We need an automated rheometer cell for food, paint and cosmetics labs: a guarded cabin where a robot takes samples from vials, loads a rotational rheometer, trims, measures and cleans up. Their technicians now do this by hand, and no two load a paste alike. I want 50 samples a run with nobody there. Vials are the labs' own, 30 mm across and 72 mm high with the cap, and must stay at about 10 °C until used. The method is fixed: 25 mm parallel plates, 1 mm gap, thin lotions to stiff pastes, -20 to 150 °C, 0.2 Nm and 2,500 rpm. Cleaning uses solvent. A leaking 20 litre canister must not reach the floor or the electrics.

The robot must carry 2.5 kg in its gripper, because some customers will bring their own fixtures, and its tool flange must follow ISO 9409-1-31.5-4-M5. The bay is 1.9 m wide, 1.8 m deep and 2.5 m high, and the floor takes 1,250 kg. The way in is a door 1.2 m wide and 2.3 m high. The lab gives us 400 V three-phase at 16 A (plan on 3.5 kW), air at 6 bar and a 100 mm exhaust duct. Doors and stop buttons must reach performance level d of ISO 13849-1.

We'll build 15 a year, and I'd like each to cost us under €180,000. We're instrument and special-machine builders with our own welding and machining, and a jobbing foundry nearby. There is no money for moulds or dies, and two fitters do the final assembly. Robot and rheometer both have to be our own build, since we promise spares for ten years.

The designer's answer:

**What sets the size of things**

The gap holds π/4 × 25² × 1 = 0.49 ml. A 0.1 Pa·s lotion at 1/s loads the spindle with only π/2 × 0.0125³ × 0.1 = 0.3 µNm. The same cabin has a robot whose largest joints peak at 333 Nm. Keeping the two apart, and getting the cell through a 1.2 m door, shape the layout.

**1. A cabin that parts in two**

The frame is 1590 × 1500 × 1980 mm. Welded as one box, its smallest plan dimension is 1500 mm, and it stays outside the door. So it is two welded sections, 520 and 980 mm deep, joined by six M10 bolts. Posts are 80 × 80 × 4 stainless tube, with sleeves so that the bolts can't crush them. Six castors of 300 kg carry it; four of them are under the rear section, which rolls on its own.

Electrics stand low at the left and behind. Solvent stands low at the right behind a sealed partition. The deck between is 20 mm aluminium with bonded rims, draining into the solvent bay's tray.

**2. An arm, not a gantry**

A gantry reaches vials from above, but plates must enter the rheometer from the side, and the upper plate must be turned over for washing. That adds wrist axes to a gantry that already fills the roof. I choose a six-axis arm at the rear middle, with links of 430 and 415 mm.

The furthest vial is 932 mm from J1's axis, beyond the 845 mm of both links. The hand therefore leans about 35°, which draws the wrist back 202 × sin 35° = 116 mm. Longer links would avoid this, but load J2 more.

**3. Torque, joint by joint**

Estimated masses are upper arm 6 kg, elbow 5, forearm 3, wrist and hand 3. The payload is centred at the finger pads. Reducers are 100:1 strain wave units; I assume 70% efficiency.

- J1: vertical, so only acceleration. With about 8.4 kg·m² stretched out, the reducer's rated 137 Nm allows 16 rad/s², or 200°/s in 0.2 s. The motor must speed up its own rotor as well, so the time is to be tested.
- J2: (2.5 × 1.05 + 3 × 0.91 + 3 × 0.72 + 5 × 0.48 + 6 × 0.22) × 9.81 = 110 Nm, against 137. The motor needs 1.6 Nm and gives 2.4.
- J3: (2.5 × 0.62 + 3 × 0.48 + 3 × 0.29 + 5 × 0.05) × 9.81 = 40 Nm, against 52. The motor needs 0.58 Nm and gives 0.75.
- J4 and J5: (2.5 × 0.202 + 3 × 0.06) × 9.81 = 6.7 Nm, against 7.8. This is the thinnest margin.
- J6: the payload sits on its axis; each 10 mm off it costs 0.25 Nm of the 7.8.

Each reducer's own output bearing carries the link, and the far cheek of each fork has a second bearing. J2's driven cheek is 6 mm thick and about 160 mm wide round a 104 mm hole. It sees 110,000 / 18,600 = 6 MPa, and 18 MPa at the reducer's 333 Nm peak. Tripled by the notch of its holes that is 54 MPa, against a yield of about 80 in A356 as cast, so strength doesn't govern. Reducer torque passes by friction: J2's twelve M5 screws, class 12.9 at 7.2 Nm, hold 12 × 7.2 kN × 0.15 × 36 mm = 466 Nm, above the 333 Nm peak.

J5's motor sits in the forearm and drives by belt, because J6's motor already fills the wrist. All axes have brakes.

**4. Fingers that fit between vials**

Vials stand at 40 mm pitch, leaving 10 mm. Finger and pad take 7. A 100 N grip on rubber holds 2 × 100 × 0.5 = 100 N, against 25 N of payload, or up to 58 N while J1 speeds up to 200°/s at 16 rad/s². Harder stops need a limit in the controller. The 6 mm aluminium finger sees most when its vee grips, further out than the pad: 74 MPa at its screw holes (100 × 58.5 / 79), against a yield of 276. Fatigue there is still to be worked out.

**5. A spindle without friction, on its own stand**

Ball bearings would drown 0.3 µNm. The spindle runs in two porous air bearings with a 0.02 mm film, driven directly by an ironless 0.23 Nm motor. A probe in the thrust disc's groove reads normal force and finds zero gap.

Bolted to the deck, the rheometer would feel every arm move. It stands on a 66 kg granite slab, four rubber isolators and a stand that is screwed to bearers low in the frame, clear of the deck. The isolators pass the deck with 7 mm clear all round, sealed by soft gaiters.

The head weighs about 4 kg and moves 151 mm on two rails. Its ball screw drive is rated at 400 N.

**6. Trimming all round**

The arm could hold a blade, but the column is 150 mm behind the spindle and the hand is 202 mm from pads to J5, so it can't circle the plate. A toothed ring carries the blade instead. Its 8:1 pinion turns 0.25 Nm into 1.8 Nm after losses. Trimmings run into the lower plate's 0.5 ml gutter. The arm fits a fresh blade for each sample.

**7. Dosing and cleaning**

Air-cushion pipettes dose pastes badly, so each 1.5 ml tip has its own piston (8 mm bore, 30 mm stroke). Two sloping magazines feed 30 tips each. The arm holds a tip while the doser's lift, good for 200 N, presses on it with about 50 N. That puts 50 × 0.218 + 1.8 = 13 Nm on the wrist, above its rated 7.8 but below its 28 Nm peak, so it must be brief. Pulling a plate from its 60 N coupling is similar; both are to be tested.

There are two upper and two lower plates, and one washer takes either kind by the same 16 mm spigot. For 50 samples, the 18 l or so that a canister yields gives 180 ml a plate, or 11 s at 1 l/min; whether that cleans off a stiff paste is to be tested. The washer and decapper lifts give 150 N for heads of about 2 kg.

**How it is made at 15 a year**

- Arm base, shoulder, upper arm, elbow, forearm: A356, sand cast with walls from 5 mm and 3 mm of stock on milled faces. Milling the upper arm from solid would start from a 52 kg block for a part of about 4 kg, which the cost target argues against; a die is ruled out.
- Ten arm and rheometer covers: printed in PA12, so no moulds.
- Hubs, motor cans, rotor shafts: turned from bar.
- Spindle: turned with stock, then nose, journals and thrust faces ground between centres.
- Rheometer column: aluminium tube welded to its bed. Its rail seat is milled 1 mm deep afterwards, since welding pulls it.
- Trim ring and pinion: turned and hobbed.
- Vial trays: milled from solid aluminium, which carries the cold up round the glass.
- Frame: sawn, jig-drilled, TIG welded, passivated. Skins, decks and brackets are laser cut; lower doors and consoles are also folded. Guard doors are sawn from aluminium profile.
- Bought: reducers, motors, brakes, encoders, gripper, slides, air bearings, Peltier units, circulator, pump, controls.

**Cables and hoses**

Six leads pass J1 in a 30 mm guard tube that turns with the joint, not the motor. Three go on through J4. A coiled lead outside takes up J5 and J6 for the gripper. Moving station heads use cable chains. The bearings' air stays on during a stop.

**Order of assembly and service**

1. Weld both sections and bolt them together; fit the rheometer's stand, electrics, partition and canisters.
2. Seal down the decks.
3. Bring in slab and rheometer frame before the arm blocks the way.
4. Build the joint cartridges on the bench, then the arm outward from its base.
5. Finish the rheometer; shim the trimmer level and centre it on the spindle.
6. Fit stations, magazines, consoles, doors and skins; complete the wiring and prove the stop circuit.

The arm's plug is reached through a screwed rear hatch, once the cell is rolled out of its bay. Trays and blade cassette lift off pins.

**Check against the brief**

- 50 samples: met in stock, with places for 60 vials, tips and blades. Used tips take 50 × 17 ml = 0.9 l by their outlines alone, and heaped loosely they may overfill the 2.3 l bin; to be tested, and the bin enlarged if they do.
- Vials: size met, with 30.6 mm pockets and 72 mm of height drawn. Holding 10 °C is to be tested: the Peltier units can put 288 W into a 500 W circulator that also cools the racks.
- Method: 25 mm plates met; 0.23 Nm and 3,000 rpm met by rating, against 0.2 and 2,500. The lift sets the 1 mm gap, but 130 K of heating can lengthen the upper plate's 81 mm stem by 81 × 0.000016 × 130 = 0.17 mm, so zero must be found again at each temperature. Temperature range, isolation, the 0.3 µNm of thin lotions and drawing stiff pastes through the tip's 2 mm mouth to be tested. Both Peltier units and the spindle at full current would draw 4 + 2 + 3 = 9 A from an 8 A control unit, so full torque while heating or cooling is missed. Before release the unit needs a higher rating, with the 20 A motor supply worked out again; then this is to be tested too.
- Payload 2.5 kg: the joint torques hold it statically, with 16% in hand at J4 and J5. The tilt on the reducers' bearings, about 25 Nm at J4, is still to be checked with their maker. Fixtures reaching beyond the pads need less weight.
- Tool flange: met, with four M5 on 31.5 mm, a 40 mm spigot, a 20 mm recess and a 5 mm pin.
- Bay: met, about 1.68 of 1.9 m wide over the buttons, 1.72 of 1.8 m deep with the mains cord, 2.26 of 2.5 m high.
- Mass: not shown yet. The parts come to about 1,140 of 1,250 kg before cables and liquids; add these up before release, and weigh the first.
- Door: met by section, about 1.05 × 2.02 m at most with the signal tower off, against 1.2 × 2.3 m. The deck's sealed seam and side rims, the vial racks' cold plates, the blade cassette and many lines cross the split. If the cell was finished in our works, they must be parted and refitted. The front section has castors only at its front and needs a trolley.
- Leak: met by volume while the tray is kept empty, since it holds 22 l beside one canister. The deck's condensate drains there too, so it needs a level switch, which isn't in the model yet. A jet from above its 170 mm rim could miss it: from 80 mm above the rim, under 100 mm of solvent, it carries up to 2 × √(80 × 100) = 179 mm, and the rim is 27 mm away at the front and 8 mm at the right. Before release the canisters need a splash guard that drains into the tray, with a front that comes off, since the waist rail leaves no room to lift them over it; to be tested. The model doesn't have this guard yet, and it still has the 8 A control unit.
- Supply: duct met by a 100 mm collar; voltage met where the supply includes a neutral, which the 230 V circulator needs. Air bearings and cylinders are rated at the same 6 bar that the lab delivers, so what filter and dryer lose is to be measured. At 92% efficiency the two power supplies take up to 1.57 kW, and the circulator 0.5 kW. That leaves 1.43 kW for the arm; to be measured.
- Performance level d: to be verified, by working out failure rates, diagnostic coverage and common causes. Inputs have two channels, and two contactors stand in series.
- Solvent vapour: to be measured. Without exhaust flow, pump and heating stop.
- €180,000: not costed; this needs quotes before release. Sand castings, printed covers and laser-cut plate serve it.
- Own build, no moulds or dies, two fitters: own build met. No part we make needs a plastics mould, but the five castings need patterns and core boxes, which are not costed. The profiles of guard doors and hinges must be found as stock sections, or each needs an extrusion die; to be confirmed. Assembly hours to be tested. Spares for ten years aren't secured: the makers of reducers, motors and controls must commit to them, or we must stock them.

Other weak spots: the decapper's jaws slip near 4 × 58 N × 0.5 × 15 mm = 1.7 Nm, so very tight caps will fail. This stays open: we must ask the labs for their caps' torque, and above 1.7 Nm the chuck needs a stronger grip, and its 2 Nm motor and the vial's 170 N clamp must be checked too. The castings have sharp inside corners, which need fillets before patterns are made, and the first arm base and elbow should be sectioned for porosity.

design.py (build123d, millimetres) builds the pieces and their assembly, and ends with product, the parts list, where each made piece names the folder of its shop programs. Its other words: bodies: what moves as one, the first standing still; joins: how the copies of a body hold; joints: a tree, each at 0 in the pose drawn; stops: copies that meet at the end of a range; loops: pins that close a linkage; couples: gears, screws, belts and cables; followers: pushed along until they touch; springs: their two ends; cables: drawn only; order: each copy with the way it comes from, and how far; show: about six seconds of the product at work; yearly: how many are made in a year; spec: the ratings, loads, sizes and flows of such a product; drives: what moves each axis; tools: tool points with their payload. Part 1 of 8:

FILE: design.py
"""Automated rheometer cell: a guarded cabin with a six-axis arm, a rotational rheometer with trimmer, and sample stations."""
import math
from collections import defaultdict, namedtuple
from contextlib import contextmanager
from functools import cache, wraps

from build123d import *


# ======================================================================== SIZES
YEARLY = 15
UP, DOWN, LEFT, RIGHT, FRONT, BACK = (0, 0, 1), (0, 0, -1), (-1, 0, 0), (1, 0, 0), (0, -1, 0), (0, 1, 0)
SIDES = (-1, 1)
CUT = Mode.SUBTRACT

# Screws, by thread: pitch, clearance hole, counterbore; then head diameter, head height and key of each kind
PITCH = {2: 0.4, 2.5: 0.45, 3: 0.5, 4: 0.7, 5: 0.8, 6: 1, 8: 1.25, 10: 1.5, 12: 1.75}
CLEAR = {2: 2.4, 2.5: 2.9, 3: 3.4, 4: 4.5, 5: 5.5, 6: 6.6, 8: 9, 10: 11}
COUNTERBORE = {2: 4.4, 2.5: 5.5, 3: 6, 4: 8, 5: 10, 6: 11, 8: 15, 10: 18}
STANDARD = {"Cap": "ISO4762", "Button": "ISO7380", "Sunk": "ISO10642", "Set": "ISO4026"}
CLASS_12_9 = ("Cap M3x12", "Cap M3x20", "Cap M4x16", "Cap M5x14", "Cap M5x20")  # the sizes that clamp the reducers' outputs; all others are stainless
HEADS = {
    "Cap": {2: (3.8, 2, 1.5), 2.5: (4.5, 2.5, 2), 3: (5.5, 3, 2.5), 4: (7, 4, 3), 5: (8.5, 5, 4), 6: (10, 6, 5), 8: (13, 8, 6), 10: (16, 10, 8)},
    "Button": {3: (5.7, 1.65, 2), 4: (7.6, 2.2, 2.5), 5: (9.5, 2.75, 3), 6: (10.5, 3.3, 4)},
    "Sunk": {4: (8.96, 2.48, 2.5), 5: (11.2, 3.1, 3), 6: (13.44, 3.72, 4)},
    "Set": {3: (3, 2.8, 1.5), 4: (4, 4.2, 2), 6: (6, 6.4, 3)},
}
NUTS = {4: (7, 3.2), 6: (10, 5.2), 8: (13, 6.8), 10: (16, 8.4)}  # ISO 4032: across flats, height
LOCK_NUTS = {4: ("Lock nut", 5)}  # ISO 10511: piece, height
SHAFT_FLAT = 0.5  # on motor shafts, under the set screw
LEAD_IN = 0.5  # chamfer on bores and spigots
BOND, SLIP = 0.05, 0.02  # play of a bonded seat, and of a hub on its shaft

# ---- Frame: two welded sections of stainless tube
WIDTH, DEPTH, HEIGHT = 1590, 1500, 1980
SPLIT = 520  # the sections part here
TUBE, RAIL, TUBE_WALL, TUBE_R = 80, 40, 4, 6
SKIN, PANE = 2, 6
SILL_Z, WAIST_Z = 80, 760  # undersides
ROOF_Z = HEIGHT - SKIN
FLOOR_Z, WAIST_TOP, LINTEL_Z = SILL_Z + TUBE, WAIST_Z + RAIL, ROOF_Z - RAIL
OPENING = WIDTH / 2 - TUBE  # half the clear width
POST_X = OPENING + TUBE / 2
POST_Y = (TUBE / 2, SPLIT - TUBE / 2, SPLIT + TUBE / 2, DEPTH - TUBE / 2)
MULLION_X = 117
SPLICE_Z, SPLICE_SLEEVE = (300, 1000, 1700), (16, 11)  # bolts between the sections
DECK, DECK_GAP, DECK_FRONT = 20, 3, 60
DECK_Z = WAIST_TOP + DECK
DECK_SCREW_X, DECK_SCREW_Y = (-690, 0, 690), (TUBE - 11, POST_Y[1], POST_Y[2], DEPTH - TUBE + 20)
THREAD_BUSH = (10, 12)  # for M6
DECK_RIM, RIM_FRONT, DECK_LAP = 10, 78, 15  # they make a sealed tray of the deck
DECK_DRAIN = (230, 125)  # over the drip tray
BONDED_SEALS = {6: ("Bonded seal", 10, 1), 8: ("Large bonded seal", 14, 1)}  # piece, diameter, thickness
PAN_FRONT, PAN_SCREW_X = 45, (-690, 690)
FLOOR_BEARER_X = (-660, -350, 0)  # beside the feet of the rear compartment's units
SKIN_LAP = 15  # from a screw to the skin's edge
LOW_SKIN_Z, HIGH_SKIN_Z = (100, 778), (780, 1960)  # side and rear skins
SKIN_EDGE, PANE_SCREWS = 60, 4
LARGE_WASHERS = {4: ("Pane washer", 12, 1), 5: ("Table washer", 15, 2)}  # ISO 7093 and DIN 7349: piece, diameter, thickness
VENT, VENT_AT, VENT_COUNT, VENT_PITCH = (200, 6), (-520, 480), 14, 16  # behind the circulator
UPRIGHT_X = (-400, -226, 180, 400)  # studs of the rear wall
STUD_GUSSET, HATCH_Z, HATCH_SEAM = (50, 4), (860, 1890), 5  # the hatch lies between the two right studs
EXHAUST_AT, EXHAUST_D, EXHAUST_H, EXHAUST_RIM = (-300, 1300), 100, 40, 130
FLOW_MONITOR, FLOW_PROBE_D, FLOW_LEAD_X = (50, 40, 30), 8, 140  # on the collar's right side; its lead goes down through the roof
COVER_PLATES = {"Tall": (-760, 726, 55, 168), "Square": (-756, 538, 76, 84)}  # x, z, width, height
COVER_PLATE_T, COVER_PLATE_EDGE = 3, 12

# Levelling castors
CASTOR_X, CASTOR_Y = 730, (POST_Y[0], POST_Y[2], POST_Y[3])
FOOT_PLATE = (120, 76, 12)
CASTOR_H, CASTOR_TOP, CASTOR_TOP_T, CASTOR_STEM = SILL_Z - FOOT_PLATE[2], 72, 5, 12
CASTOR_D, CASTOR_PAD_D, CASTOR_WHEEL_D, CASTOR_WHEEL_W, CASTOR_TRAIL = 64, 54, 54, 24, 46
CASTOR_TURN = {-1: 25, 1: -50}

# ---- Doors
DOOR_GAP = 6
DOOR_W, DOOR_H, DOOR_Z = 705, 1125, 807
PROFILE, PROFILE_WALL, PROFILE_WEB, GROOVE_W, GROOVE_DEEP = 40, 4, 18, 10, 14
PANE_PLAY, GASKET_FLOOR, GASKET_SQUEEZE, SETTING_BLOCK = 3, 1, 0.45, (80, 5)  # free all round the glass, which comes to 2 mm (EN 12150)
HEADER_H = 112
HANDLE_L, HANDLE_W, HANDLE_H, HANDLE_HOLES, HANDLE_Z = 146, 26, 42, 120, 1368
KNUCKLE_D, KNUCKLE_L, KNUCKLE_Y, LEAF_T, LEAF_W, LEAF_SCREW_Y, LEAF_PITCH = 14, 42, -8, 4, 30, 12, 24
HINGE_PIN_D, HINGE_PIN_HEAD, PIN_L = 8, 2, 58
HINGE_X = OPENING - DOOR_GAP / 2
UPPER_HINGE_Z, LOWER_HINGE_Z = (898, 1838), (298, 618)
LOW_DOOR_Z, LOW_DOOR_H, LOW_DOOR_T, LOW_DOOR_RIM = FLOOR_Z + 3, 591, 2, 24
LOW_DOOR_RELIEF = 2 * LOW_DOOR_T + 0.5
CABINET_DOOR_X = (-OPENING + DOOR_GAP, MULLION_X - RAIL / 2 - DOOR_GAP)
SUPPLY_DOOR_X = (MULLION_X + RAIL / 2 + DOOR_GAP, OPENING - DOOR_GAP)
PIVOT_IN, PIVOT_D, PIVOT_L = 13, 8, 8  # hidden pivots of the cabinet door
GRILLE, GRILLE_CUT, GRILLE_X, GRILLE_Z = 210, 177, -318, (308, 598)
GRILLE_RIM, GRILLE_CROWN, GRILLE_SLATS, GRILLE_SLOT, GRILLE_DEEP = 12, 28, 11, 5, 50
LOCK_X, LOCK_Z, LOCK_FACE, LOCK_D, LOCK_L, LOCK_CAM = -667, (257, 655), (34, 54, 8), 22, 30, 40
STRIKE = (20, 4, 40)
LATCH_X, LATCH_Z, LATCH, LATCH_HOLES = 160, 449, (68, 56, 24), 32
CATCH, KEEPER = (34, 16, 50), (25, 25, 50)
GUARD_SWITCH, GUARD_KEY = (110, 26, 36), (30, 6, 28)
CLIP, CLIP_X, CLIP_Y = (20, 12, 20), -70, 9  # for the fans' leads
UPPER_SWING, CABINET_SWING, SUPPLY_SWING = 120, 115, 189
STAY, STAY_SLOT, STAY_Z, STAY_BLOCK, STAY_POST = (22, 4), 8.3, 1916, (44, 25, 28), 30  # stops a guard door; the block: width, depth, screws' pitch
STAY_DOOR_PIN, STAY_FRAME_PIN = (180, 63), (320, 67)  # from the hinge's axis: toward the middle, and inward
RAMP, RAMP_X = (40, 34, 6.8), 75  # a shut door rides on it

# ---- Consoles and signal tower
CONSOLE_X, CONSOLE_Z, CONSOLE_H, CONSOLE_TURN = 740, 1199, 390, 36
CONSOLE_FACE, CONSOLE_SIDE, CONSOLE_RIB = 60, 64, 12
CONSOLE_SCREW_X, CONSOLE_SCREW_BACK, CONSOLE_CABLE_X = 765, 44, 782
POST_GROMMET, WIDE_GROMMET, POST_EXIT_Z = (12, 8), (22, 16), 698
CONTROL_PITCH, CONTROL_HOLE, CONTROL_THREAD, CONTROL_DEEP = 63, 22.5, 22, 26  # IEC 60947-5-1 panel holes
LEGEND = (27, 18, 2)
TOWER_D, TOWER_H, TOWER_STEM_D, TOWER_STEM_H, TOWER_FOOT_D, TOWER_HOLES = 58, 200, 34, 76, 80, 70

# ---- Arm
ARM_X, ARM_Y, ARM_FACES = 76, 980, -90  # the base, and where J1 = 0 points
RISER_H, RISER_PLATE, RISER_TUBE, RISER_FOOT, RISER_TOP = 95, 15, 160, 300, 230
RISER_TUBE_WALL = (6, 12)  # and its corner radius
BEARER_Y = ARM_Y + 30
ARM_SOCKET, ARM_PLUG_L, ARM_SOCKET_HOLE = (40, 84, 22), 92, 25  # on the riser's back
TRUNK_Y, TRUNK_PITCH = ARM_Y + 174, 44  # the two trunks go down through the deck here
SHOULDER_Z, UPPER_ARM, FOREARM, ELBOW_OFFSET, J4_SEAM, J6_FACE = 395, 430, 415, 20, 155, 70
POSE = {"J1": 35, "J2": 30, "J3": 122, "J4": -15, "J5": -62, "J6": 0}
RANGE = {"J1": (-160, 160), "J2": (-120, 120), "J3": (19, 160), "J4": (-160, 160), "J5": (-120, 120), "J6": (-360, 360)}
PAYLOAD_KG = 2.5

# Joint cartridges. z = 0 is the underside of the reducer's flange, the output looks up.
Gear = namedtuple("Gear", "od flange pcd count screw body depth out_z out_d out_pcd out_count bore shaft in_d in_l in_pcd in_screw")
Motor = namedtuple("Motor", "od stack winding gap_d bore")
Cartridge = namedtuple("Cartridge", "gear motor bearing can_d can_flange rated peak speed")
CARTRIDGE = {
    "Large": Cartridge(Gear(147, 11, 132, 12, "Cap M5x25", 115, 32.5, 25, 97, 72, 12, 36, 44, 54, 7, 45, "Cap M4x60"), Motor(100, 15, 6, 76, 62), (60, 78, 10), 121, 6, 137, 333, 200),
    "Medium": Cartridge(Gear(95, 8, 84, 12, "Cap M3x20", 74, 25.5, 19, 62, 46, 8, 21, 26, 34, 6, 27.5, "Cap M3x50"), Motor(70, 10, 5, 51, 42), (40, 52, 7), 78, 5, 52, 107, 270),
    "Small": Cartridge(Gear(74, 7, 64, 8, "Cap M3x16", 54, 8, 19, 45, 32, 8, 14, 18, 27, 6.5, 20.5, "Cap M3x45"), Motor(50, 8, 4, 35, 26), (25.4, 34.9, 4.8), 58, 4, 7.8, 28, 324),
}
RATIO, AIR_GAP, BRAKE_T, ENCODER_T, PILOT, LIP = 100, 0.6, 11, 3, 2, 1.5
CAN_PLAY = 0.2
MOTOR_LEAD = {"Large": 5, "Medium": 4, "Small": 3}  # the way of the phase leads through can, brake and board
BOARD_SOCKET_H, SOCKET_AT = 5, {"Large": 90, "Medium": 90, "Small": 270}
GUARD_TUBE = {"Large": (32, 30), "Small": (13, 12)}  # inside the rotor shafts that cables pass

# Castings: walls, machining stock and core prints
WALL, STOCK, PRINT = 5, 3, 25
BASE_H, BASE_D, BASE_TOP_D, BASE_WEB, BASE_FOOT, BASE_FOOT_T, BASE_HOLES = 169, 200, 186, 12, 220, 12, 184
TURRET_Z, TURRET_HUB_D, TURRET_HUB_H = 172, 166, 24
TURRET_FLANGE, TURRET_PCD, TURRET_SCREWS, TURRET_ACCESS = (140, 14), 156, 12, (9.5, 20)  # the flange: bore, thickness; screwed from under the base
TURRET = [(186, TURRET_Z), (183, 228), (160, 265), (142, 305), (132, 340)]  # diameter at height
BARREL_HALF, OUTPUT_Y, FAR_WALL = 76, 78, 13  # shoulder and elbow between the cheeks
SHOULDER_R, ELBOW_R, ELBOW_NOSE, ELBOW_NECK_D = 88, 68, (62, 16, 56), 100
FAR_BEARING = (60, 78, 10)
CHEEK_IN, CHEEK_FLOOR, CHEEK_PAD, CHEEK_RIM, UPPER_ARM_R = 79, 85, 87, 98, (85, 67)
FORK_SHOULDER, FORK_ELBOW = 148, (85, 190)  # depth of the forks; at the elbow, back and front
UPPER_COVER = [(CHEEK_RIM, 7), (107, 10.5), (114, 18), (118, 30)]  # y, and how far the outline is drawn in
UPPER_COVER_SCREWS = (75, 215, 365)
TOOLING_X = (72, UPPER_ARM - 58)  # the casting is screwed to the mill's plate here
HUB = {"Large": (104, 128, 117, 8), "Medium": (66, 92, 79, 6)}  # spigot, flange, bolt circle, screws
SEALS = {"Turret": (178, 166), "Forearm": (98, 88)}
SEAL_SQUEEZE, WIPER_SQUEEZE, POCKET_PLAY = 0.15, 0.4, 3  # the last: round a reducer's flange
HUB_FLANGE_T, TRUNNION_BORE = 6, 46
FOREARM_HUB_D, FOREARM_HUB_H, FOREARM_BELLY, WRIST_R = 84, 18, (82, -10, 62), 49
FOREARM_FLANGE, FOREARM_PCD, FOREARM_SCREWS, FOREARM_ACCESS = (50, 10), 68, 8, 42  # the last: for the driver, in the fork's root
FORE_IN, FORE_FLOOR, FORE_PAD, FORE_RIM, FORK_WRIST = 42, 47, 49, 62, 90
FORE_COVER = [(FORE_RIM, 3), (71, 5), (78, 10), (81, 18)]
FORE_COVER_SCREWS = (-25, 62, 112)
COVER_WALL, COVER_SCREW_IN, COVER_BOSS_D = 2.5, 8, 12
WRIST_D, WRIST_NOSE_D, WRIST_BACK, WRIST_HALF, WRIST_FLOOR = 92, 80, 38, 39, 33
WRIST_BEARING, WRIST_TRUNNION = (30, 42, 7), (44, 62, 53, 22)  # spigot, flange, bolt circle, bore
PULLEY_HUB = (20, 12)
BELT_CENTRES, BELT_W, BELT_Y, PULLEY_TEETH, BELT_PITCH = 150, 6, 69, 40, 3  # HTD 3M, 420 long
SERVO, SERVO_L, SERVO_PILOT, SERVO_PCD, SERVO_SHAFT, SERVO_PLATE_T = 40, 88, 30, 46, 8, 4
SERVO_WAY, SERVO_SLOT_PCD, BELT_TAKE_UP = 57, 66, 1.2  # the servo slides this far each way to tension the belt
FLANGE_D, FLANGE_H, FLANGE_PCD, FLANGE_RECESS, FLANGE_PIN = 40, 18, 31.5, 20, 5  # ISO 9409-1-31.5-4-M5
ADAPTER_D, ADAPTER_T = 72, 10
GRIPPER, GRIPPER_EARS, JAW, JAW_Y, JAW_RANGE = (28, 64, 55), 54, (20, 12, 12), 19, (-6, 12)
JAW_GUIDE, JAW_PINION_D, RACK_Z = 12, 6, (2.2, 6)
FINGER_L, FINGER_T, FINGER_GAP, FINGER_CRANK = 72, 6, 34, (18, 26)  # the faces open to 46 and close to 10
VEE_Z, VEE_DEEP, VEE_ANGLE, PAD, PAD_Z = 64, 2.5, 120, (18, 1), 48
GRIP_Z = GRIPPER[2] + 1 + PAD_Z
OUTLET_X, OUTLET, DRESS_D = 32, (14, 16), 10  # the gripper's lead leaves the forearm here

RISER = Pos(ARM_X, ARM_Y, DECK_Z) * Rot(0, 0, ARM_FACES)
ARM_CONNECTOR = RISER * Pos(-RISER_TUBE / 2, 0, RISER_H / 2) * Rot(0, -90, 0)
BASE = RISER * Pos(0, 0, RISER_H)
SHOULDER = BASE * Pos(0, 0, SHOULDER_Z) * Rot(0, 0, POSE["J1"])
UPPER = SHOULDER * Rot(0, POSE["J2"] - 90, 0)
ELBOW = UPPER * Pos(UPPER_ARM, 0, 0) * Rot(0, POSE["J3"], 0)
FORE = ELBOW * Pos(J4_SEAM, 0, ELBOW_OFFSET) * Rot(POSE["J4"], 0, 0)
FORE_L = FOREARM - J4_SEAM
WRIST = FORE * Pos(FORE_L, 0, 0) * Rot(0, POSE["J5"], 0)
FLANGE = WRIST * Pos(J6_FACE, 0, 0) * Rot(0, 90, 0) * Rot(0, 0, POSE["J6"])
HAND = FLANGE * Pos(0, 0, FLANGE_H + ADAPTER_T)
Z_TO_X, Z_TO_Y = Rot(0, 90, 0), Rot(-90, 0, 0)

# ---- Rheometer: z = 0 on the slab
STAND_X, SPINDLE_Y = 525, 900
STAND_FOOT, STAND_FOOT_HOLES, STAND_CAP, STAND_TOP, STAND_WAY = (TUBE, 140, 10), 112, 10, WAIST_TOP - 7, 64
STAND_PANEL_Z = (290, 690)
STAND_LEG_X, STAND_LEG_Y = 130, (840, 1280)
STAND_LEGS = [(STAND_X + side * STAND_LEG_X, y, 0) for side in SIDES for y in STAND_LEG_Y]
STAND_SCREWS = [(x, y + side * STAND_FOOT_HOLES / 2) for x, y, _ in STAND_LEGS for side in SIDES]
ISOLATOR_D, ISOLATOR_H, SLAB, SLAB_FRONT = 50, 45, (400, 600, 100), 130
RHEO = Pos(STAND_X, SPINDLE_Y, STAND_TOP + ISOLATOR_H + SLAB[2])
RHEO_FOOT_D, RHEO_FOOT_H, RHEO_FEET = 40, 20, [(-80, -50), (80, -50), (-170, 330), (170, 330)]
BED_T, SHELL_WALL = 20, 3
BED_Z = RHEO_FOOT_H + BED_T
SHELL_W, SHELL_NOSE_W, SHELL_Y, SHELL_CHEEK_Y, SHELL_Z = 240, 190, (-128, 448), -70, (22, 257)
WING_X, WING_Y, SHELL_WELL_D = 222, (130, 400), 152
SHELL_SEAM, SHELL_SCREW_Y, WING_SCREW_Y, SHELL_SLOT = 256, (-30, 50, 425), (180, 350), 30
SCREEN, SCREEN_Z = (80, 4, 62), 172
SEAM, PLINTH_SEAM_Z, HEAD_SEAM_Z, HEAD_FACET = (1.5, 0.8), 80, 612, (22, 18)
COLUMN, COLUMN_WALL, COLUMN_Y, COLUMN_TOP = (120, 100), 8, 151.5, 724
COLUMN_SKIM, COLUMN_SEAT_Z = 1, 190  # from here up its front is milled flat, for the rails and the lift drive
COLUMN_BACK = COLUMN_Y - COLUMN_SKIM + COLUMN[1]
COLUMN_COVER_W, COLUMN_COVER_Y, COWL_TOP = 170, 112, 738
GUIDE_X, GUIDE_Z, GUIDE_L, GUIDE, GUIDE_HOLES = 42, 324, 400, 15, (20, 140, 320, 380)
CARRIAGE, CARRIAGE_H, CARRIAGE_HOLES, CARRIAGE_Z = (34, 61), 28, 26, 562
LIFT_Y, LIFT_D, LIFT_LEAD, LIFT_TOP, LIFT_TRAVEL = 130, 12, 4, 690, 151  # down until the plates touch
LIFT_MOTOR, LIFT_MOTOR_L, LIFT_MOTOR_HOLES, LIFT_SHELF_Z, LIFT_SHELF = 42, (48, 34, 22), 31, 310, (66, 12)  # NEMA 17: motor, brake, encoder
LIFT_NUT, LIFT_NUT_L, LIFT_NUT_FLANGE, LIFT_NUT_PCD = 24, 40, (40, 30, 10), 32
HEAD_W, HEAD_Y, HEAD_Z, HEAD_PLATE_Z, HEAD_PLATE_T = 144, (-80, 110), (600, 732), 612, 20
SADDLE, SADDLE_Z = (124, 12), 520
QUILL_D, QUILL_FLANGE, QUILL_PCD, QUILL_Z = 70, (100, 8), 85, (590, 686)
JOURNAL_D, AIR_BUSH_D, AIR_BUSH_L, AIR_FILM, THRUST, THRUST_Z = 26, 47, 26, 0.02, (42, 8), 620
SPINDLE_MOTOR, SPINDLE_MOTOR_Z = (54, 43, 24), 656  # outside, air gap, length
AIR_PORT_Z, AIR_VENT_D, AIR_SPACER = (604, 646), 3, (46.6, 43.4)
AIR_BUSH_Z, AIR_GROOVE = (THRUST_Z - AIR_BUSH_L, THRUST_Z + THRUST[1]), (51, 16)  # a ring groove feeds each bush all round
FITTING_L, FITTING_STUD = 14, 5
SPINDLE_Z, SPINDLE_END_D, ENCODER_CASE, ENCODER_PCD = (578, 700), 12, (64, 22), 62
PROBE_Z, PROBE_GROOVE, PROBE_GAP = THRUST_Z + THRUST[1] / 2, (34, 3), 0.2  # the groove in the thrust disc's rim: diameter, width
PROBE_D, PROBE_TONGUE, PROBE_HEAD, PROBE_NOTCH = 5, 4, (8, 12), (18, 64)
TAPER, SPINDLE_NOSE = 0.1, (16, 8)  # 1 to 10, on the spindle's nose and the plate's shank
COUPLING_D, COUPLING_L, COUPLING_BALL, BALL_PROUD = 24, 34, 2.5, 0.6
SHANK_D, SHANK_IN, SHANK_CONE, SHANK_PLAY = 8, 26, 12, 0.1  # only the cone bears; the tail above it stands free
SHANK_GROOVE, SHANK_FLAT = (6.4, 14.5, 17), (1, 6)  # the groove: diameter, from and to over the coupling's mouth
STEM_D, NECK_D, NECK_Z, COLLAR_D, COLLAR_Z = 14, 14, (6, 27), 20, 31  # the fingers take the neck
PLATE_D, PLATE_T, PLATE_GAP = 25, 2, 1
DISH, GUTTER_D, GUTTER_W, GUTTER_ANGLE = (40, 8.5), 31.4, 6, 120  # round the lower plate: an open vee
GUTTER_DEEP = GUTTER_W / 2 / math.tan(math.radians(GUTTER_ANGLE / 2))
ELECTRONICS, ELECTRONICS_Y, ELECTRONICS_HOLES, ELECTRONICS_EAR = (180, 120, 130), 350, (100, 136), 3
CABLE_Z = BED_Z + 80
BEACON_D, BEACON_Y, BEACON_STUD = 50, 180, 12

# Trimmer: z = 0 on its table
TABLE_Z, TABLE_D, TABLE_T, TABLE_SKIRT, TABLE_PILLAR_D, TABLE_PCD = 288, 180, 8, 30, 20, 128
TABLE_SHIM, TABLE_HOLE, TABLE_RECESS = (14, 8, 2), 8, (18, 5)  # the table is levelled and centred on the spindle
TRIM = RHEO * Pos(0, 0, TABLE_Z)
MODULE, RING_TEETH, PINION_TEETH, BACKLASH, PINION_AT = 0.8, 136, 17, 0.06, 135
RING_BORE, RING_Z, RING_GROOVE_D, RING_GROOVE_Z = 76, (1, 9), 105, (4, 6)
ROLLER_D, ROLLER_HUB_D, ROLLER_PIN = 20, 13, (6, 10)
PINION_HUB_D, PINION_TOP = 11, 15
TRIM_MOTOR_D, TRIM_MOTOR_L, TRIM_MOTOR_HOLES, TRIM_SHAFT_D = 22, 62, 17, 4
PELTIER_FLANGE, PELTIER_PCD, PELTIER_TOP, LOWER_PLATE_TOP, PLATE_SPIGOT = (90, 6), 83, 12, 24, (16, 6)
BLADE_PIVOT_R, BLADE_ANGLE, BLADE_T, BLADE_Z, BLADE_ROOT, BLADE_SCREWS, BLADE_BEVEL = 46, 10, 0.5, (12.1, 18.1), 18.5, (22, 27.5), 25
HOLDER_X, HOLDER, HOLDER_PINS, HOLDER_PIN, HOLDER_MAGNET = (5, 30.5), (12, 10), (10.5, 18), (2, 6), (3, 4)  # the pins: diameter, depth in the block
PIN_HEAD, PIN_NOSE, HOLDER_SINK = (3, 2.5), (0.6, 4), 3.8  # the pins' land and tapered nose: diameter, length; they find a holder that is 1.6 off
BLOCK_H, BLOCK_PIN, BLOCK_ARM, BLOCK_TAIL, ABUTMENT_H = 12, (4, 12.2), (21, 5), (4, 14), 8
SPRING_X, SPRING_D, SPRING_WIRE, SPRING_L, SPRING_FREE, SPRING_SEAT, SPRING_COILS = 7, 4, 0.6, 15, 18.5, 1.5, 13
PUSHER, PUSHER_AT, PUSHER_TIP_X, PUSHER_STROKE, PUSHER_PORT = (42, 18, 26), (66, -11, 17.5), 56, 15, (37, 9)
TRIM_SENSOR, TRIM_SENSOR_R, TRIM_SENSOR_AT = (12, 20, 20), 72, 28
HOOD_D, HOOD_NOSE, HOOD_Z, HOOD_H, HOOD_TRAVEL, HOOD_ARM_T, HOOD_PCD = 96, (50, 44, 24), 378, 50, 80, 8, 82  # the nose: outside, bore, length
HOOD_INSERT, INSERT_NOSE, HOOD_PORTS = (70, 22), (38, 28, 11.5), (156, 172, 188, 204)  # the nose: outside, bore, height of its end
HOOD_POST, HOOD_POST_AT, HOOD_POST_TOP = (40, 15), (-96, 92), 570

# Bought slides: width, depth, length, carriage length, motor's side and length
Slide = namedtuple("Slide", "w deep length carriage motor motor_l")
AIR_SLIDE, LIFT_SLIDE, DOSER_SLIDE = Slide(36, 24, 165, 50, 0, 0), Slide(45, 40, 400, 60, 60, 100), Slide(56, 46, 430, 70, 56, 110)
SLIDE_CARRIAGE_T, SLIDE_HOLE_IN = 16, 20

# ---- Stations
RACK_X, RACK_Y, RACK, RACK_PLATE, RACK_FRONT_H, COLD_PLATE_T = (-560, -264), 250, (250, 250, 300), 10, 194, 15
TRAY, TRAY_Y, TRAY_POCKET, TRAY_PINS = (236, 276, 30), 94, 27, (212, 20)  # the arm takes the left tray's far vials with its hand leaning
VIAL_D, VIAL_H, CAP_H, VIAL_PITCH, VIAL_ROW_Y, VIAL_COLUMNS, VIAL_ROWS = 30, 58, 14, 40, 140, 5, 6
AMBER_COLUMNS, CLEAR_COLUMNS = ((2, 3, 4), (0,)), ((), (1, 2, 3, 4))  # which are filled, in each rack
TRAY_HANDLE, TRAY_HANDLE_HOLES = (110, 36, 14), 94
GUARD_Y, GUARD_H = (-20, 250), 440  # behind the rear row of tips
GUARD_FOOT, GUARD_FOOT_LAP = (100, 40, 20), 14  # steadies the two middle guards
HOSE_BRIDGE, HOSE_BRIDGE_AT, HOSE_BRIDGE_BAR = (140, 15, 70), (30, 50), 16  # leads the hoses under a rack
VALVE_BOX, VALVE_BOX_AT = (56, 50, 114), (-30, 143)
COUPLER_X, COUPLER_Z, SENSOR_X, SENSOR_Z, SENSOR_Y = (-60, 40), 262, (-85, 75), 228, 150
LIFT_AT, UPRIGHT, UPRIGHT_ARM = ((-595, 785), (-330, 1300)), (80, 15, 760), (190, 430, 500)
LIFT_SLIDE_Z, LIFT_HEAD_Z, LIFT_STROKE, TOOL_Y, HEAD_SHELF = 340, 530, 160, -120, (56, 10)
TOOL_MOTOR_D, TOOL_MOTOR_L, TOOL_MOTOR_PCD, TOOL_SHAFT = 37, 72, 31, (6, 28)
TOOL_Z, TOOL_PCD, CUP_D, CUP_POST = 14, 50, 60, (30, 265)  # under the shelf's top face: where a tool begins
BRUSH_D, BRUSH_HUB, BRUSH_FACE, BRUSH_RING = 40, 16, 24, 28
BELL, BELL_PORT_Z, BELL_PORTS = (56, 44, 83), 42, (200, 160)  # solvent, drying air
BELL_CHANNEL, SPRAY_COLLAR = (53, 8), (68, 18)  # both feed one ring channel: diameter, height
JET_D, JET_DIP, JET_COUNT, JET_OFFSETS = 1, 40, 8, (0, 15)  # in turn they aim at the plate's middle and along its gutter
WASHER_POST, WASH_CHUCK, CHUCK_NECK, CHUCK_BORE_L, CHUCK_JAW, CHUCK_STROKE = (30, 171), (40, 150), (36, 120), 80, (6, 8, 3), 1.5
CHUCK_DRAIN = (8, 20, 3)  # the bore's drain holes: diameter, fall in degrees, count
WASH_D, WASH_WALL, CUP_H, CUP_FLOOR, DRAIN_R, DRAIN_BORE, LEVEL_Z = 84, 4, CHUCK_NECK[1], 9, 29, 9, 30
TOOL_D, TOOL_L, CHUCK_INLET, CAP_JAW, CAP_JAW_VEE, CAP_JAW_STROKE = 46, 40, (56, 30, 8), (24, 18, 14), 19.3, 2.5
NEST_H, NEST_FLOOR, CLAMP, CLAMP_Z, CLAMP_NOSE, CLAMP_ROD_D, CLAMP_STROKE = 45, 12, (30, 26), 30, (12, 14), 6, 3
CHAIN = {"Small": (26, 36, 75, 260, 100), "Large": (34, 90, 75, 350, 150)}  # height, width, outer radius, fixed leg, free leg
CHAIN_PITCH, CHAIN_END_L, CHAIN_WAY = 35, 40, 18
LIFT_DRIVER, DOSER_DRIVER_T = (40, 15, 30), 10  # they take the chains' moving ends along
MAGAZINE_AT, MAGAZINE_SLOPE, MAGAZINE_STEP = (-503, 108, 1420), 14, (55, 100, 0)
MAGAZINE_L, MAGAZINE_H, MAGAZINE_GAP, MAGAZINE_T, MAGAZINE_LEAN = 692, 134, 30, 3, 9
WINDOW, WINDOW_X, WINDOW_PITCH, WINDOW_COUNT, TAB = (96, 48), 74, 129, 5, (20, 7)
MAGAZINE_ROWS, MAGAZINE_SCREW_PITCH = ((20, 14), (8, 118)), 159
GATE_X, GATE_SCREW_BACK = (-76, -12), 74
SPINE_H, SPINE_TOP, TIP_RAIL, TIP_RAIL_TOP, MAGAZINE_SPAN = 25, MAGAZINE_H, (8, 20), 24, (-88, 672)
TIP_D, TIP_COLLAR, TIP_L, TIP_PITCH, TIP_COUNT, LAST_TIP_X = 13.5, (22.5, 26), 122, 23.2, 30, 660
TIP_MOUTH, TIP_BORE, TIP_BARREL, TIP_LAND = 2, 8, (-72, -38), 3  # each tip is a syringe of 1.5 ml
TIP_STEM, TIP_KNOB = 4, (5, 14, 18)  # of its piston; the knob: diameter, from, to
TIP_SEAT, TIP_GRIP = 15, 0.08  # the bead on the pipettor's nose, and how much tighter a tip is
TIP_BEAD, TIP_GUIDE = (4, 5), 14.8  # from and to under the nose's shoulder; the rest of the nose only guides
TIP_THROAT, TIP_SOCKET_Z = 12, 5  # over the throat lies the tip's thin-walled socket
TAPE, PLUNGER, PLUNGER_X = 0.25, (4, 9, 2.5, 0.8), LAST_TIP_X + 6  # thread, length, ball, stroke
ESCAPEMENT, ESCAPEMENT_X, ESCAPEMENT_STROKE = (180, 34, 34), 585, 23
HANGER, HANGER_AT, HANGER_JOINT, BEARER_ANGLE, ANGLE_SCREW = 40, (60, 460), 30, (35, 4, 28), 22
HANGER_Y, LAMP_Y, LAMP, LAMP_X = MAGAZINE_AT[1] + MAGAZINE_STEP[1] / 2, 1150, (1070, 30, 14), 40
LAMP_HOLES, LAMP_SLOT = LAMP[0] - 60, 3  # its screws lie in slots
DOSER_X, DOSER_Y, DOSER_PLATE, RIB_PITCH, RIB_COUNT, RIB = 545, 100, (300, 15, 622), 13, 15, (3, 0.5)
GUSSET_X, GUSSET, GUSSET_SCREW_Z = (-66, 67), (12, 130, 25), (174, 322, 467, 611)
DOSER_TIE, TIE_SCREW_X, TIE_Z = 20, (-49, 55), 214
SPARE_HOLE_X, SPARE_HOLE_Z = -13.5, (390, 415, 440, 510, 535, 560)
DOSER_SLIDE_AT, DOSER_CARRIAGE_Z, DOSER_STROKE, DOSER_CHAIN_AT = (7, 310), 310, 200, (124, 430)
PIPETTOR, PIPETTOR_CONE, PISTON_D, PISTON_ROD, PISTON_STROKE = (50, 44, 150), 50, 15, 8, 30
TIP_Z = 20 - PIPETTOR_CONE - TIP_COLLAR[1]  # of a tip on the pipettor
MIXER_AT, MIXER_FRAME, MIXER_POST, MIXER = (235, 355), (184, 150, 10), (12, 168), (134, 126, 130)
PIPETTE_AT = (DOSER_X + DOSER_SLIDE_AT[0], DOSER_Y + DOSER_PLATE[1] + DOSER_SLIDE.deep + SLIDE_CARRIAGE_T + PIPETTOR[1] / 2)
SHUTTLE_STEM, SHUTTLE_HEAD, NEST, NEST_FOOT, NEST_RECESS = (40, 15, 160), (180, 56), (46, 33, 9), (35, 3), 2
STORE_AT, STORE_BAR, STORE_PITCH = (145, 640), 40, 90  # of clean lower plates
POST_BAR, READER_AT, READER_POST_H, READER = 30, (360, 400), 225, (70, 44, 42)
CAMERA_AT, TALL_POST_H, CAMERA = (290, 900), 405, (46, 30, 30)
SPARE_AT, SPARE_RACK, SPARE_PITCH, SPARE_POCKET = (-420, 1085), (200, 44, 12), 48, 6
BLADE_RACK_AT, BLADE_RACK, BLADE_POCKET, BLADE_FLOOR = (-10, 415), (150, 262, 27), 12, 2  # a cassette behind the doors' meeting stiles
BLADE_COLUMNS, BLADE_ROWS, BLADE_SEAT, BLADE_SEAT_PINS = (6, 24), (10, 25), (80, 230, 10), 200
BLADE_PIN_HOLE, BLADE_PIN_SLOT = (6.3, 12, 9), 2  # diameter, depth, mouth; the rear pin has a slot
BIN_AT, BIN = (558, 208), (92, 180, 150)  # under the pipettor
MANIFOLD, MANIFOLD_AT = (32, 130, 110), ((-67, 260), (85, 260), (-220, 1230))
JUNCTION_BOX, JUNCTION_AT = (260, 50, 120), (580, 1875)
STRIP, STRIP_Z = (170, 24, 24), 1918  # over the hatch
GROMMET_D, GROMMET_BORE = 32, 24
GROMMETS = {
    "left rack": (-660, 130), "right rack": (-200, 130), "left coolant": (-470, 650), "right coolant": (-264, 650), "valves": (10, 130), "rear valves": (-220, 1350),
    "washer": (-450, 800), "drain": (-530, 665), "decapper": (-440, 1370), "doser": (640, 330), "rheometer": (255, 1250), "hood": (255, 1330), "mixer": (370, 320),
    "camera": (290, 800), "roof": (-680, 640), "arm power": (ARM_X - TRUNK_PITCH / 2, TRUNK_Y), "arm signals": (ARM_X + TRUNK_PITCH / 2, TRUNK_Y),
}

# ---- Lower compartments
PANEL, PANEL_X, PANEL_T = (780, 636), -305, 3
PANEL_Y = POST_Y[1] - TUBE / 2 - PANEL_T
DIN_L, DIN_Z, DIN_RAIL = 720, (640, 430), (35, 27, 7.5)  # EN 60715
MODULES = {  # rail, x, width, height, depth
    "Breaker block": (0, -605, 72, 90, 70), "Contactor": (0, -512, 45, 86, 90), "Control supply": (0, -410, 86, 125, 125),
    "Motor supply": (0, -300, 110, 125, 125), "Safety controller": (0, -200, 45, 100, 115), "Logic controller": (0, -85, 150, 100, 75), "Network switch": (0, 20, 30, 100, 75),
    "Stepper drive": (1, -520, 30, 110, 85), "Terminal row": (1, -110, 240, 50, 45),
}
STEPPER_DRIVES = 6
MODULE_ROWS = {"Stepper drive": (STEPPER_DRIVES, 40), "Contactor": (2, 50)}  # count, pitch
SWITCH_AT, SWITCH_BLOCK, SWITCH_PLATE, SWITCH_HOLES, SWITCH_SHAFT = (260, 640), (60, 70, 62), (66, 8), 48, 6  # in the left side
BOARD, BOARD_HOLES, BOARD_AT, BOARD_LIFT = (100, 70, 1.6), (90, 60), (-480, 270), 8
BOARD_IN_X, BOARD_OUT_X, BOARD_TERMINAL_Y, BOARD_TERMINAL_H = 20, 25, 28, 7
CONTROLLER, CONTROLLER_AT = (360, 320, 95), (-120, 1000)
UNIT_FOOT, UNIT_FOOT_IN = (20, 6), 20
COMPUTER, COMPUTER_AT = (200, 180, 70), (-500, 760)
CIRCULATOR, CIRCULATOR_AT = (240, 400, 420), (-520, 1200)
TANK, TANK_AT = (190, 290, 370), ((400, 260), (605, 260))
TANK_NECK, TANK_MOUTH, TANK_CAP, CAP_PORT_R = (60, 30), 48, (68, 26), 13
DRIP_TRAY, DRIP_TRAY_T, DRIP_TRAY_X = (564, 344, 170), 3, 426  # holds 22 l beside one canister
PARTITION_X, PARTITION_Y, PARTITION_LAP = MULLION_X + RAIL / 2, POST_Y[1] - TUBE / 2, 28  # walls off the supply bay
PARTITION_Z = (FLOOR_Z + SKIN, WAIST_TOP)
ENTRY, ENTRY_AT, ENTRY_COUNT, ENTRY_PITCH = (6, 230, 44), (260, 720), 9, 20
HOSE_ENTRY, HOSE_ENTRY_AT, HOSE_ENTRY_PITCH = (6, 100, 44), (260, 660), 36
PUMP, PUMP_AT = (70, 110, 70), (300, 520)  # on the partition, over the tray
WASH_HOSE_D, DRAIN_HOSE_D = 6, 12
AIR_UNIT, AIR_UNIT_X, AIR_UNIT_Z = (50, 60, 180), 105, 620
AIR_UNIT_BACK = TUBE + SKIN + AIR_UNIT[0]
EARTH_STUD, EARTH_Z = (45, 310), 240
MAINS_AT, MAINS_GLAND, AIR_INLET, NETWORK_AT, SKIN_EARTH_AT = (-300, 260), 25, (-200, 400), (-100, 400), (-200, 260)


# ======================================================================== FEATURES
def span(size):
    """A length about zero, or a pair of ends."""
    return sorted(size) if isinstance(size, (tuple, list)) else [-size / 2, size / 2]


def across(axis, at=0):
    """The sketch plane square to an axis: y and z across X, x and z across Y, x and y across Z."""
    return {"X": Plane.YZ.offset(at), "Y": Plane.XZ.offset(-at), "Z": Plane.XY.offset(at)}[axis]


def prism(points, along, axis="Z", r=0, mode=Mode.ADD):
    """Extrudes an outline, with corners of radius r, between two places on an axis."""
    start, end = span(along)
    with BuildSketch(across(axis, start)) as outline:
        Polygon(*points, align=None)
        if r:
            fillet(outline.vertices(), r)
    extrude(outline.sketch, amount=end - start, dir=getattr(Axis, axis).direction, mode=mode)


def block(x, y, z, r=0, axis="Z", mode=Mode.ADD):
    """Extrudes a rectangle; the edges along the axis have radius r."""
    u, v, w = {"X": (y, z, x), "Y": (x, z, y), "Z": (x, y, z)}[axis]
    (u0, u1), (v0, v1) = span(u), span(v)
    prism([(u0, v0), (u1, v0), (u1, v1), (u0, v1)], w, axis, r, mode)


def rod(d, along, *spots, axis="Z", mode=Mode.ADD):
    """Extrudes a circle at each spot."""
    start, end = span(along)
    with BuildSketch(across(axis, start)) as circles:
        with Locations(*(spots or [(0, 0)])):
            Circle(d / 2)
    extrude(circles.sketch, amount=end - start, dir=getattr(Axis, axis).direction, mode=mode)


def turned(points, axis="Z", lead=0, r=0, mode=Mode.ADD):
    """Revolves a profile of (diameter, height); its outside corners get a lead-in chamfer or the radius r."""
    flat = [(d / 2, z) for d, z in points]
    turns = [(b[0] - a[0]) * (c[1] - b[1]) - (b[1] - a[1]) * (c[0] - b[0]) for a, b, c in zip(flat[-1:] + flat, flat, flat[1:] + flat[:1])]
    sense = sum(a[0] * b[1] - a[1] * b[0] for a, b in zip(flat, flat[1:] + flat[:1]))
    corners = [p for p, turn in zip(flat, turns) if turn * sense > 0 and p[0] > 0]
    with BuildSketch({"X": Plane.YX, "Y": Plane.XY, "Z": Plane.XZ}[axis]) as profile:
        Polygon(*flat, align=None)
        outside = [v for v in profile.vertices() if any(math.dist((v.X, v.Y), p) < 1e-6 for p in corners)]
        if lead:
            chamfer(outside, lead)
        if r:
            fillet(outside, r)
    revolve(profile.sketch, getattr(Axis, axis), mode=mode)


def sleeve(outer, inner, along, axis="Z", lead=0, mode=Mode.ADD):
    start, end = span(along)
    turned([(inner, start), (outer, start), (outer, end), (inner, end)], axis, lead, mode=mode)


def tube(w, h, along, axis="Z", wall=TUBE_WALL, r=TUBE_R):
    """Rectangular hollow section."""
    start, end = span(along)
    with BuildSketch(across(axis, start)) as section:
        RectangleRounded(w, h, r)
        RectangleRounded(w - 2 * wall, h - 2 * wall, r - wall, mode=CUT)
    extrude(section.sketch, amount=end - start, dir=getattr(Axis, axis).direction)


def polar(radius, angle):
    return radius * math.cos(math.radians(angle)), radius * math.sin(math.radians(angle))


def circle(d, count, z=0, start=0):
    """Points on a bolt circle."""
    return [(*polar(d / 2, start + 360 * k / count), z) for k in range(count)]


def row(count, pitch, middle=0):
    return [middle + (k - (count - 1) / 2) * pitch for k in range(count)]


def grid(xs, ys, zs):
    """Every combination; a single number stands for itself."""
    many = lambda v: v if isinstance(v, (tuple, list)) else [v]
    return [(x, y, z) for x in many(xs) for y in many(ys) for z in many(zs)]


def facing(point, way):
    """A place whose z points along a way."""
    return Location(Plane(point, z_dir=way))


def spot(on, point=(0, 0, 0)):
    return [round(v, 4) for v in (on * Pos(*point)).position]


def heading(on, way):
    return [round(v, 7) for v in (on * Pos(*way)).position - on.position]


# ======================================================================== BUILD SHEET
# fit() places copies and bolt() screws them down, in the order of assembly. The holes that
# bolt() and drill() note on a piece are its last feature, so that a screw and its holes have one source.
Bore = namedtuple("Bore", "kind place d top bottom")
CELL = Location()
PIECES, PLACES, BORES = {}, defaultdict(list), defaultdict(dict)
BODIES = {"frame": []}
JOINS, JOINTS, DRIVES, COUPLES, STOPS, LOOPS, SPRINGS, FOLLOWERS, CABLES = ([] for _ in range(9))
STEPS, MOVING = [[]], ["frame"]


def place_of(copy):
    piece, _, number = copy.rpartition("-")
    return PLACES[piece][int(number) - 1]


def lay(piece, *places, on=CELL, body=None):
    """Copies of a piece, on the body that is being built."""
    first = len(PLACES[piece])
    PLACES[piece] += [on * (p if isinstance(p, Location) else Pos(*p)) for p in places or [CELL]]
    copies = [f"{piece}-{k + 1}" for k in range(first, len(PLACES[piece]))]
    BODIES.setdefault(body or MOVING[-1], []).extend(copies)
    return copies


def put(copies, way=UP, travel=60, on=CELL, path=None, **how):
    move = {"path": [heading(on, leg) for leg in path]} if path else {"from": heading(on, way), "travel": travel}
    STEPS[-1].append({"put": copies, **move, **how})
    return copies


def fit(piece, *places, way=UP, travel=60, on=CELL, body=None, **how):
    return put(lay(piece, *places, on=on, body=body), way, travel, on, **how)


@contextmanager
def group(name, way=UP, travel=200, on=CELL, path=None):
    """What is built aside and then goes in as one."""
    STEPS.append([])
    yield
    steps = STEPS.pop()
    STEPS[-1].append({"group": name, "steps": steps})
    put(["@" + name], way, travel, on, path)


@contextmanager
def moving(body):
    MOVING.append(body)
    yield
    MOVING.pop()


def note(kind, copies, place, d, top, bottom):
    for copy in copies:
        local = place_of(copy).inverse() * place
        ends = sorted(tuple(round(v, 2) + 0.0 for v in (local * Pos(0, 0, z)).position) for z in (top, bottom))
        BORES[copy.rpartition("-")[0]][kind, d, *ends] = Bore(kind, local, d, top, bottom)


def drill(copies, points, way, d, deep, on=CELL, kind="clear", sink=0):
    """Holes that take no screw: kind is clear, ream, tap, pocket (flat floor) or seat (milled); sink is a countersink's diameter."""
    for point in points:
        note(kind, copies, on * facing(point, way), d, 0, -deep)
        if sink:
            note("countersink", copies, on * facing(point, way), sink, 0, -sink / 2)


def screw_size(size):
    kind, thread = size.split()
    d, length = (float(v) for v in thread[1:].split("x"))
    return kind, d, length


def screw_piece(size):
    kind, thread = size.split()
    grade, finish = (" 12.9 zinc flake", "zinc steel") if size in CLASS_12_9 else ("", "stainless steel")
    PIECES[f"{kind} screw {thread}"] = {"bought": f"{STANDARD[kind]} {thread}{grade}", "finish": finish}
    return f"{kind} screw {thread}"


def bolt(size, points, way, through, into, grip, sunk=0, on=CELL, body=None, reach=0, path=None, beyond=0):
    """Screws that enter at the points from the way, pass grip of metal and go into tapped holes; sunk is the counterbore's depth."""
    kind, d, length = screw_size(size)
    faces = [on * facing(point, way) for point in points]
    for face in faces:
        note("clear", through, face, CLEAR[d], 0, -grip - beyond)
        if sunk:
            note("counterbore", through, face, COUNTERBORE[d], 1, -sunk)
        if kind == "Sunk":
            note("countersink", through[:1], face, HEADS[kind][d][0], 0, -HEADS[kind][d][0] / 2)
        note("tap", into, face, d, -grip, -math.ceil(sunk + length + 2 * PITCH[d]))
    return put(lay(screw_piece(size), *(face * Pos(0, 0, -sunk) for face in faces), body=body), way, length + sunk + 2 + reach, on, path)

def bolt_through(size, points, way, through, grip, on=CELL, reach=0):
    """Screws through sheet that is too thin for a thread, with lock nuts behind it."""
    back = tuple(-v for v in way)
    bolt(size, points, way, through, [], grip, on=on, reach=reach)
    fit(LOCK_NUTS[screw_size(size)[1]][0], *(facing(Vector(p) + Vector(back) * grip, back) for p in points), way=back, travel=12, on=on)


def bolt_on_washers(size, points, way, into, grip, on=CELL):
    """Screws on large washers, which cover holes that leave play; the points lie under the washers."""
    name, _, t = LARGE_WASHERS[screw_size(size)[1]]
    fit(name, *(facing(p, way) for p in points), way=way, travel=20, on=on)
    bolt(size, [Vector(p) + Vector(way) * t for p in points], way, [], into, grip + t, on=on)


def set_screw(size, hub, hub_d, shaft_d, on, body, flat=SHAFT_FLAT):
    """Goes into the hub along x, and bears on the shaft's flat."""
    _, d, length = screw_size(size)
    drill(hub, [(hub_d / 2, 0, 0)], RIGHT, d, (hub_d - shaft_d) / 2 + min(shaft_d / 4, 2), on, "tap")
    fit(screw_piece(size), facing((shaft_d / 2 - flat + length, 0, 0), RIGHT), way=RIGHT, travel=hub_d / 2 + 10, on=on, body=body)


def join(copies, others, how):
    JOINS.extend([a, b, how] for a in copies for b in others)


def joint(name, kind, carrier, body, on, axis=UP, at=(0, 0, 0), travel=None, **more):
    JOINTS.append({"name": name, "type": kind, "on": carrier, "moves": body, "at": spot(on, at), "axis": heading(on, axis), **({"range": list(travel)} if travel else {}), **more})


def drive(name, by, rated, peak, speed, brake=False):
    DRIVES.append({"joint": name, "by": by, "rated": rated, "peak": peak, "speed": speed, "brake": brake})


def bore_tool(bore, made_here):
    """In a piece that is made here, the drill goes deeper than the tap or the reamer."""
    r, top, bottom = bore.d / 2, bore.top + (0.2 if bore.kind == "tap" else 0), bore.bottom
    if bore.kind == "countersink":
        return [bore.place * Solid.make_cone(0, r, r, Plane.XY.offset(bottom))]
    tools = [bore.place * Solid.make_cylinder(r, top - bottom, Plane.XY.offset(bottom))]
    if bore.kind == "tap" and made_here:
        tools.append(bore.place * Solid.make_cylinder(r - PITCH[bore.d] / 2, 2 * PITCH[bore.d], Plane.XY.offset(bottom - 2 * PITCH[bore.d])))
    if bore.kind == "ream" and made_here:
        tools.append(bore.place * Solid.make_cylinder(r - 0.1, 1.5, Plane.XY.offset(bottom - 1.5)))
    return tools


def piece(entry):
    """Lists the piece that a make_ function builds, and gives it its holes."""
    def listed(shape):
        folder = shape.__name__.removeprefix("make_")
        name = folder.replace("_", " ").capitalize()
        PIECES[name] = entry if "bought" in entry else {"folder": folder, **entry}

        @wraps(shape)
        def drilled():
            blank, tools = shape(), [tool for bore in BORES[name].values() for tool in bore_tool(bore, "bought" not in entry)]
            with BuildPart() as part:
                add(blank)
                if tools:
                    add(tools, mode=CUT)
            return part.part
        drilled.piece = name
        return drilled
    return listed


def made(material, finish, **more):
    return piece({"material": material, "finish": finish, **more})


def bought(name, finish, grams, material="steel", **more):
    return piece({"bought": name, "finish": finish, "grams": grams, "material": material, **more})


def stud(d, start, end, pitch=None):
    """The male thread of a bought part, along its z."""
    return [{"male": True, "d": d, "pitch": pitch or PITCH[d], "from": [0, 0, start], "to": [0, 0, end]}]


def copies_of(name, shape):
    return [place * shape for place in PLACES[name]]


# ======================================================================== PIECES
STAINLESS, STEEL, SHEET_STEEL, GALVANISED = "stainless steel 304", "mild steel S235", "steel DC01", "galvanised steel DX51D"
ALU, ALU_SHEET, ALU_PROFILE, ALU_CAST = "aluminium 6061-T6", "aluminium 5052-H32", "aluminium 6063-T6", "aluminium A356"
BRIGHT, ANODISED, WHITE, GREY = "stainless steel", "aluminium", "#f2f3f7 paint", "#d2d5e0 paint"
BLACK, WHITE_PLASTIC, GREY_PLASTIC = "black plastic", "#f2f3f7 plastic", "#9a9fb0 plastic"


def make_screw(size):
    kind, d, length = screw_size(size)
    head_d, head_h, key = HEADS[kind][d]
    tip = [(0, -length), (d - PITCH[d], -length), (d, PITCH[d] / 2 - length)]
    head = {
        "Cap": [(d, 0), (head_d, 0), (head_d, head_h), (0, head_h)],
        "Button": [(d, 0), (head_d, 0), (head_d, 0.2 * head_h), (0.8 * head_d, 0.7 * head_h), (0.45 * head_d, head_h), (0, head_h)],
        "Sunk": [(d, -head_h), (head_d, 0), (0, 0)],
        "Set": [(d, 0), (0, 0)],
    }[kind]
    with BuildPart() as screw:
        turned(tip + head)
        prism([polar(key / math.sqrt(3), 60 * k) for k in range(6)], (head[-1][1] - 0.55 * head_h, head[-1][1]), mode=CUT)
    return screw.part


def nut(d):
    flats, high = NUTS[d]
    with BuildPart() as hexagon:
        prism([polar(flats / math.sqrt(3), 60 * k) for k in range(6)], (0, high))
        rod(d, (0, high), mode=CUT)
        if d in LOCK_NUTS:  # the collar with its nylon ring
            sleeve(flats - 0.6, d, (high, LOCK_NUTS[d][1]))
    return hexagon.part


def bar(x, y, z, r=0, axis="Z"):
    with BuildPart() as stock:
        block(x, y, z, r, axis)
    return stock.part


def hollow_bar(w, h, along, axis="Z", wall=TUBE_WALL, r=TUBE_R):
    with BuildPart() as stock:
        tube(w, h, along, axis, wall, r)
    return stock.part


def ring(outer, inner, along, lead=0):
    with BuildPart() as stock:
        sleeve(outer, inner, along, lead=lead)
    return stock.part


# ---- Frame
@made(STAINLESS, BRIGHT)
def make_left_post():
    return hollow_bar(TUBE, TUBE, (0, ROOF_Z - SILL_Z))


@made(STAINLESS, BRIGHT)
def make_right_post():
    return hollow_bar(TUBE, TUBE, (0, ROOF_Z - SILL_Z))


@made(STAINLESS, BRIGHT)
def make_middle_post():
    return hollow_bar(TUBE, TUBE, (0, ROOF_Z - SILL_Z))


@made(STAINLESS, BRIGHT)
def make_rear_post():
    return hollow_bar(TUBE, TUBE, (0, ROOF_Z - SILL_Z))


@made(STAINLESS, BRIGHT)
def make_front_sill():
    return hollow_bar(TUBE, TUBE, 2 * OPENING, "X")


@made(STAINLESS, BRIGHT)
def make_sill():
    return hollow_bar(TUBE, TUBE, 2 * OPENING, "X")


@made(STAINLESS, BRIGHT)
def make_front_waist_rail():
    return hollow_bar(TUBE, RAIL, 2 * OPENING, "X")


@made(STAINLESS, BRIGHT)
def make_waist_rail():
    return hollow_bar(TUBE, RAIL, 2 * OPENING, "X")


@made(STAINLESS, BRIGHT)
def make_riser_bearer():
    return hollow_bar(TUBE, RAIL, 2 * OPENING, "X")


@made(STAINLESS, BRIGHT)
def make_floor_bearer():
    return hollow_bar(RAIL, RAIL, DEPTH - SPLIT - 2 * TUBE, "Y")


@made(STAINLESS, BRIGHT)
def make_stand_bearer():  # under the rheometer's legs
    return hollow_bar(TUBE, TUBE, DEPTH - SPLIT - 2 * TUBE, "Y")


@made(STAINLESS, BRIGHT)
def make_roof_rail():
    return hollow_bar(TUBE, RAIL, 2 * OPENING, "X")


@made(STAINLESS, BRIGHT)
def make_hanger_rail():  # carries the magazines or the lamp
    return hollow_bar(TUBE, RAIL, 2 * OPENING, "X")


@made(STAINLESS, BRIGHT)
def make_short_side_sill():
    return hollow_bar(TUBE, TUBE, SPLIT - 2 * TUBE, "Y")


@made(STAINLESS, BRIGHT)
def make_long_side_sill():
    return hollow_bar(TUBE, TUBE, DEPTH - SPLIT - 2 * TUBE, "Y")


@made(STAINLESS, BRIGHT)
def make_short_side_rail():
    return hollow_bar(TUBE, RAIL, SPLIT - 2 * TUBE, "Y")


@made(STAINLESS, BRIGHT)
def make_long_side_rail():
    return hollow_bar(TUBE, RAIL, DEPTH - SPLIT - 2 * TUBE, "Y")


@made(STAINLESS, BRIGHT)
def make_mullion():
    return hollow_bar(RAIL, TUBE, (0, WAIST_Z - FLOOR_Z))


@made(STAINLESS, BRIGHT)
def make_rear_stud():
    return hollow_bar(RAIL, RAIL, (0, LINTEL_Z - WAIST_TOP))


@made(STAINLESS, BRIGHT)
def make_side_stud():
    return hollow_bar(RAIL, RAIL, (0, LINTEL_Z - WAIST_TOP))


@made(STAINLESS, BRIGHT)
def make_stud_gusset():
    leg, t = STUD_GUSSET
    with BuildPart() as gusset:
        prism([(0, 0), (0, -leg), (2 * t, -leg), (leg, -2 * t), (leg, 0)], t, "Y")
    return gusset.part


@made(STAINLESS, BRIGHT)
def make_foot_plate():
    return bar(*FOOT_PLATE[:2], (0, FOOT_PLATE[2]), r=TUBE_R)


@made(STAINLESS, BRIGHT)
def make_lock_strike():
    return bar((0, STRIKE[0]), (0, STRIKE[1]), STRIKE[2])


@made(STAINLESS, BRIGHT)
def make_splice_sleeve():
    """Keeps the bolt from crushing the post."""
    return ring(*SPLICE_SLEEVE, TUBE)


@made(STAINLESS, BRIGHT)
def make_thread_bush():
    with BuildPart() as bush:
        rod(THREAD_BUSH[0], (-THREAD_BUSH[1], 0))
    return bush.part


@piece({"bought": "ISO10511 M4", "finish": BRIGHT})
def make_lock_nut():
    return nut(4)


@piece({"bought": "ISO4032 M10", "finish": BRIGHT})
def make_splice_nut():
    return nut(10)


def large_washer(d):
    _, outer, t = LARGE_WASHERS[d]
    return ring(outer, d + 0.3, (0, t))


@bought("large washer ISO 7093, 4.3 x 12 x 1", BRIGHT, 0.8, "stainless steel")
def make_pane_washer():
    return large_washer(4)


CASTOR = "levelling castor 68 high, wheel 54, stem M12, 300 kg"
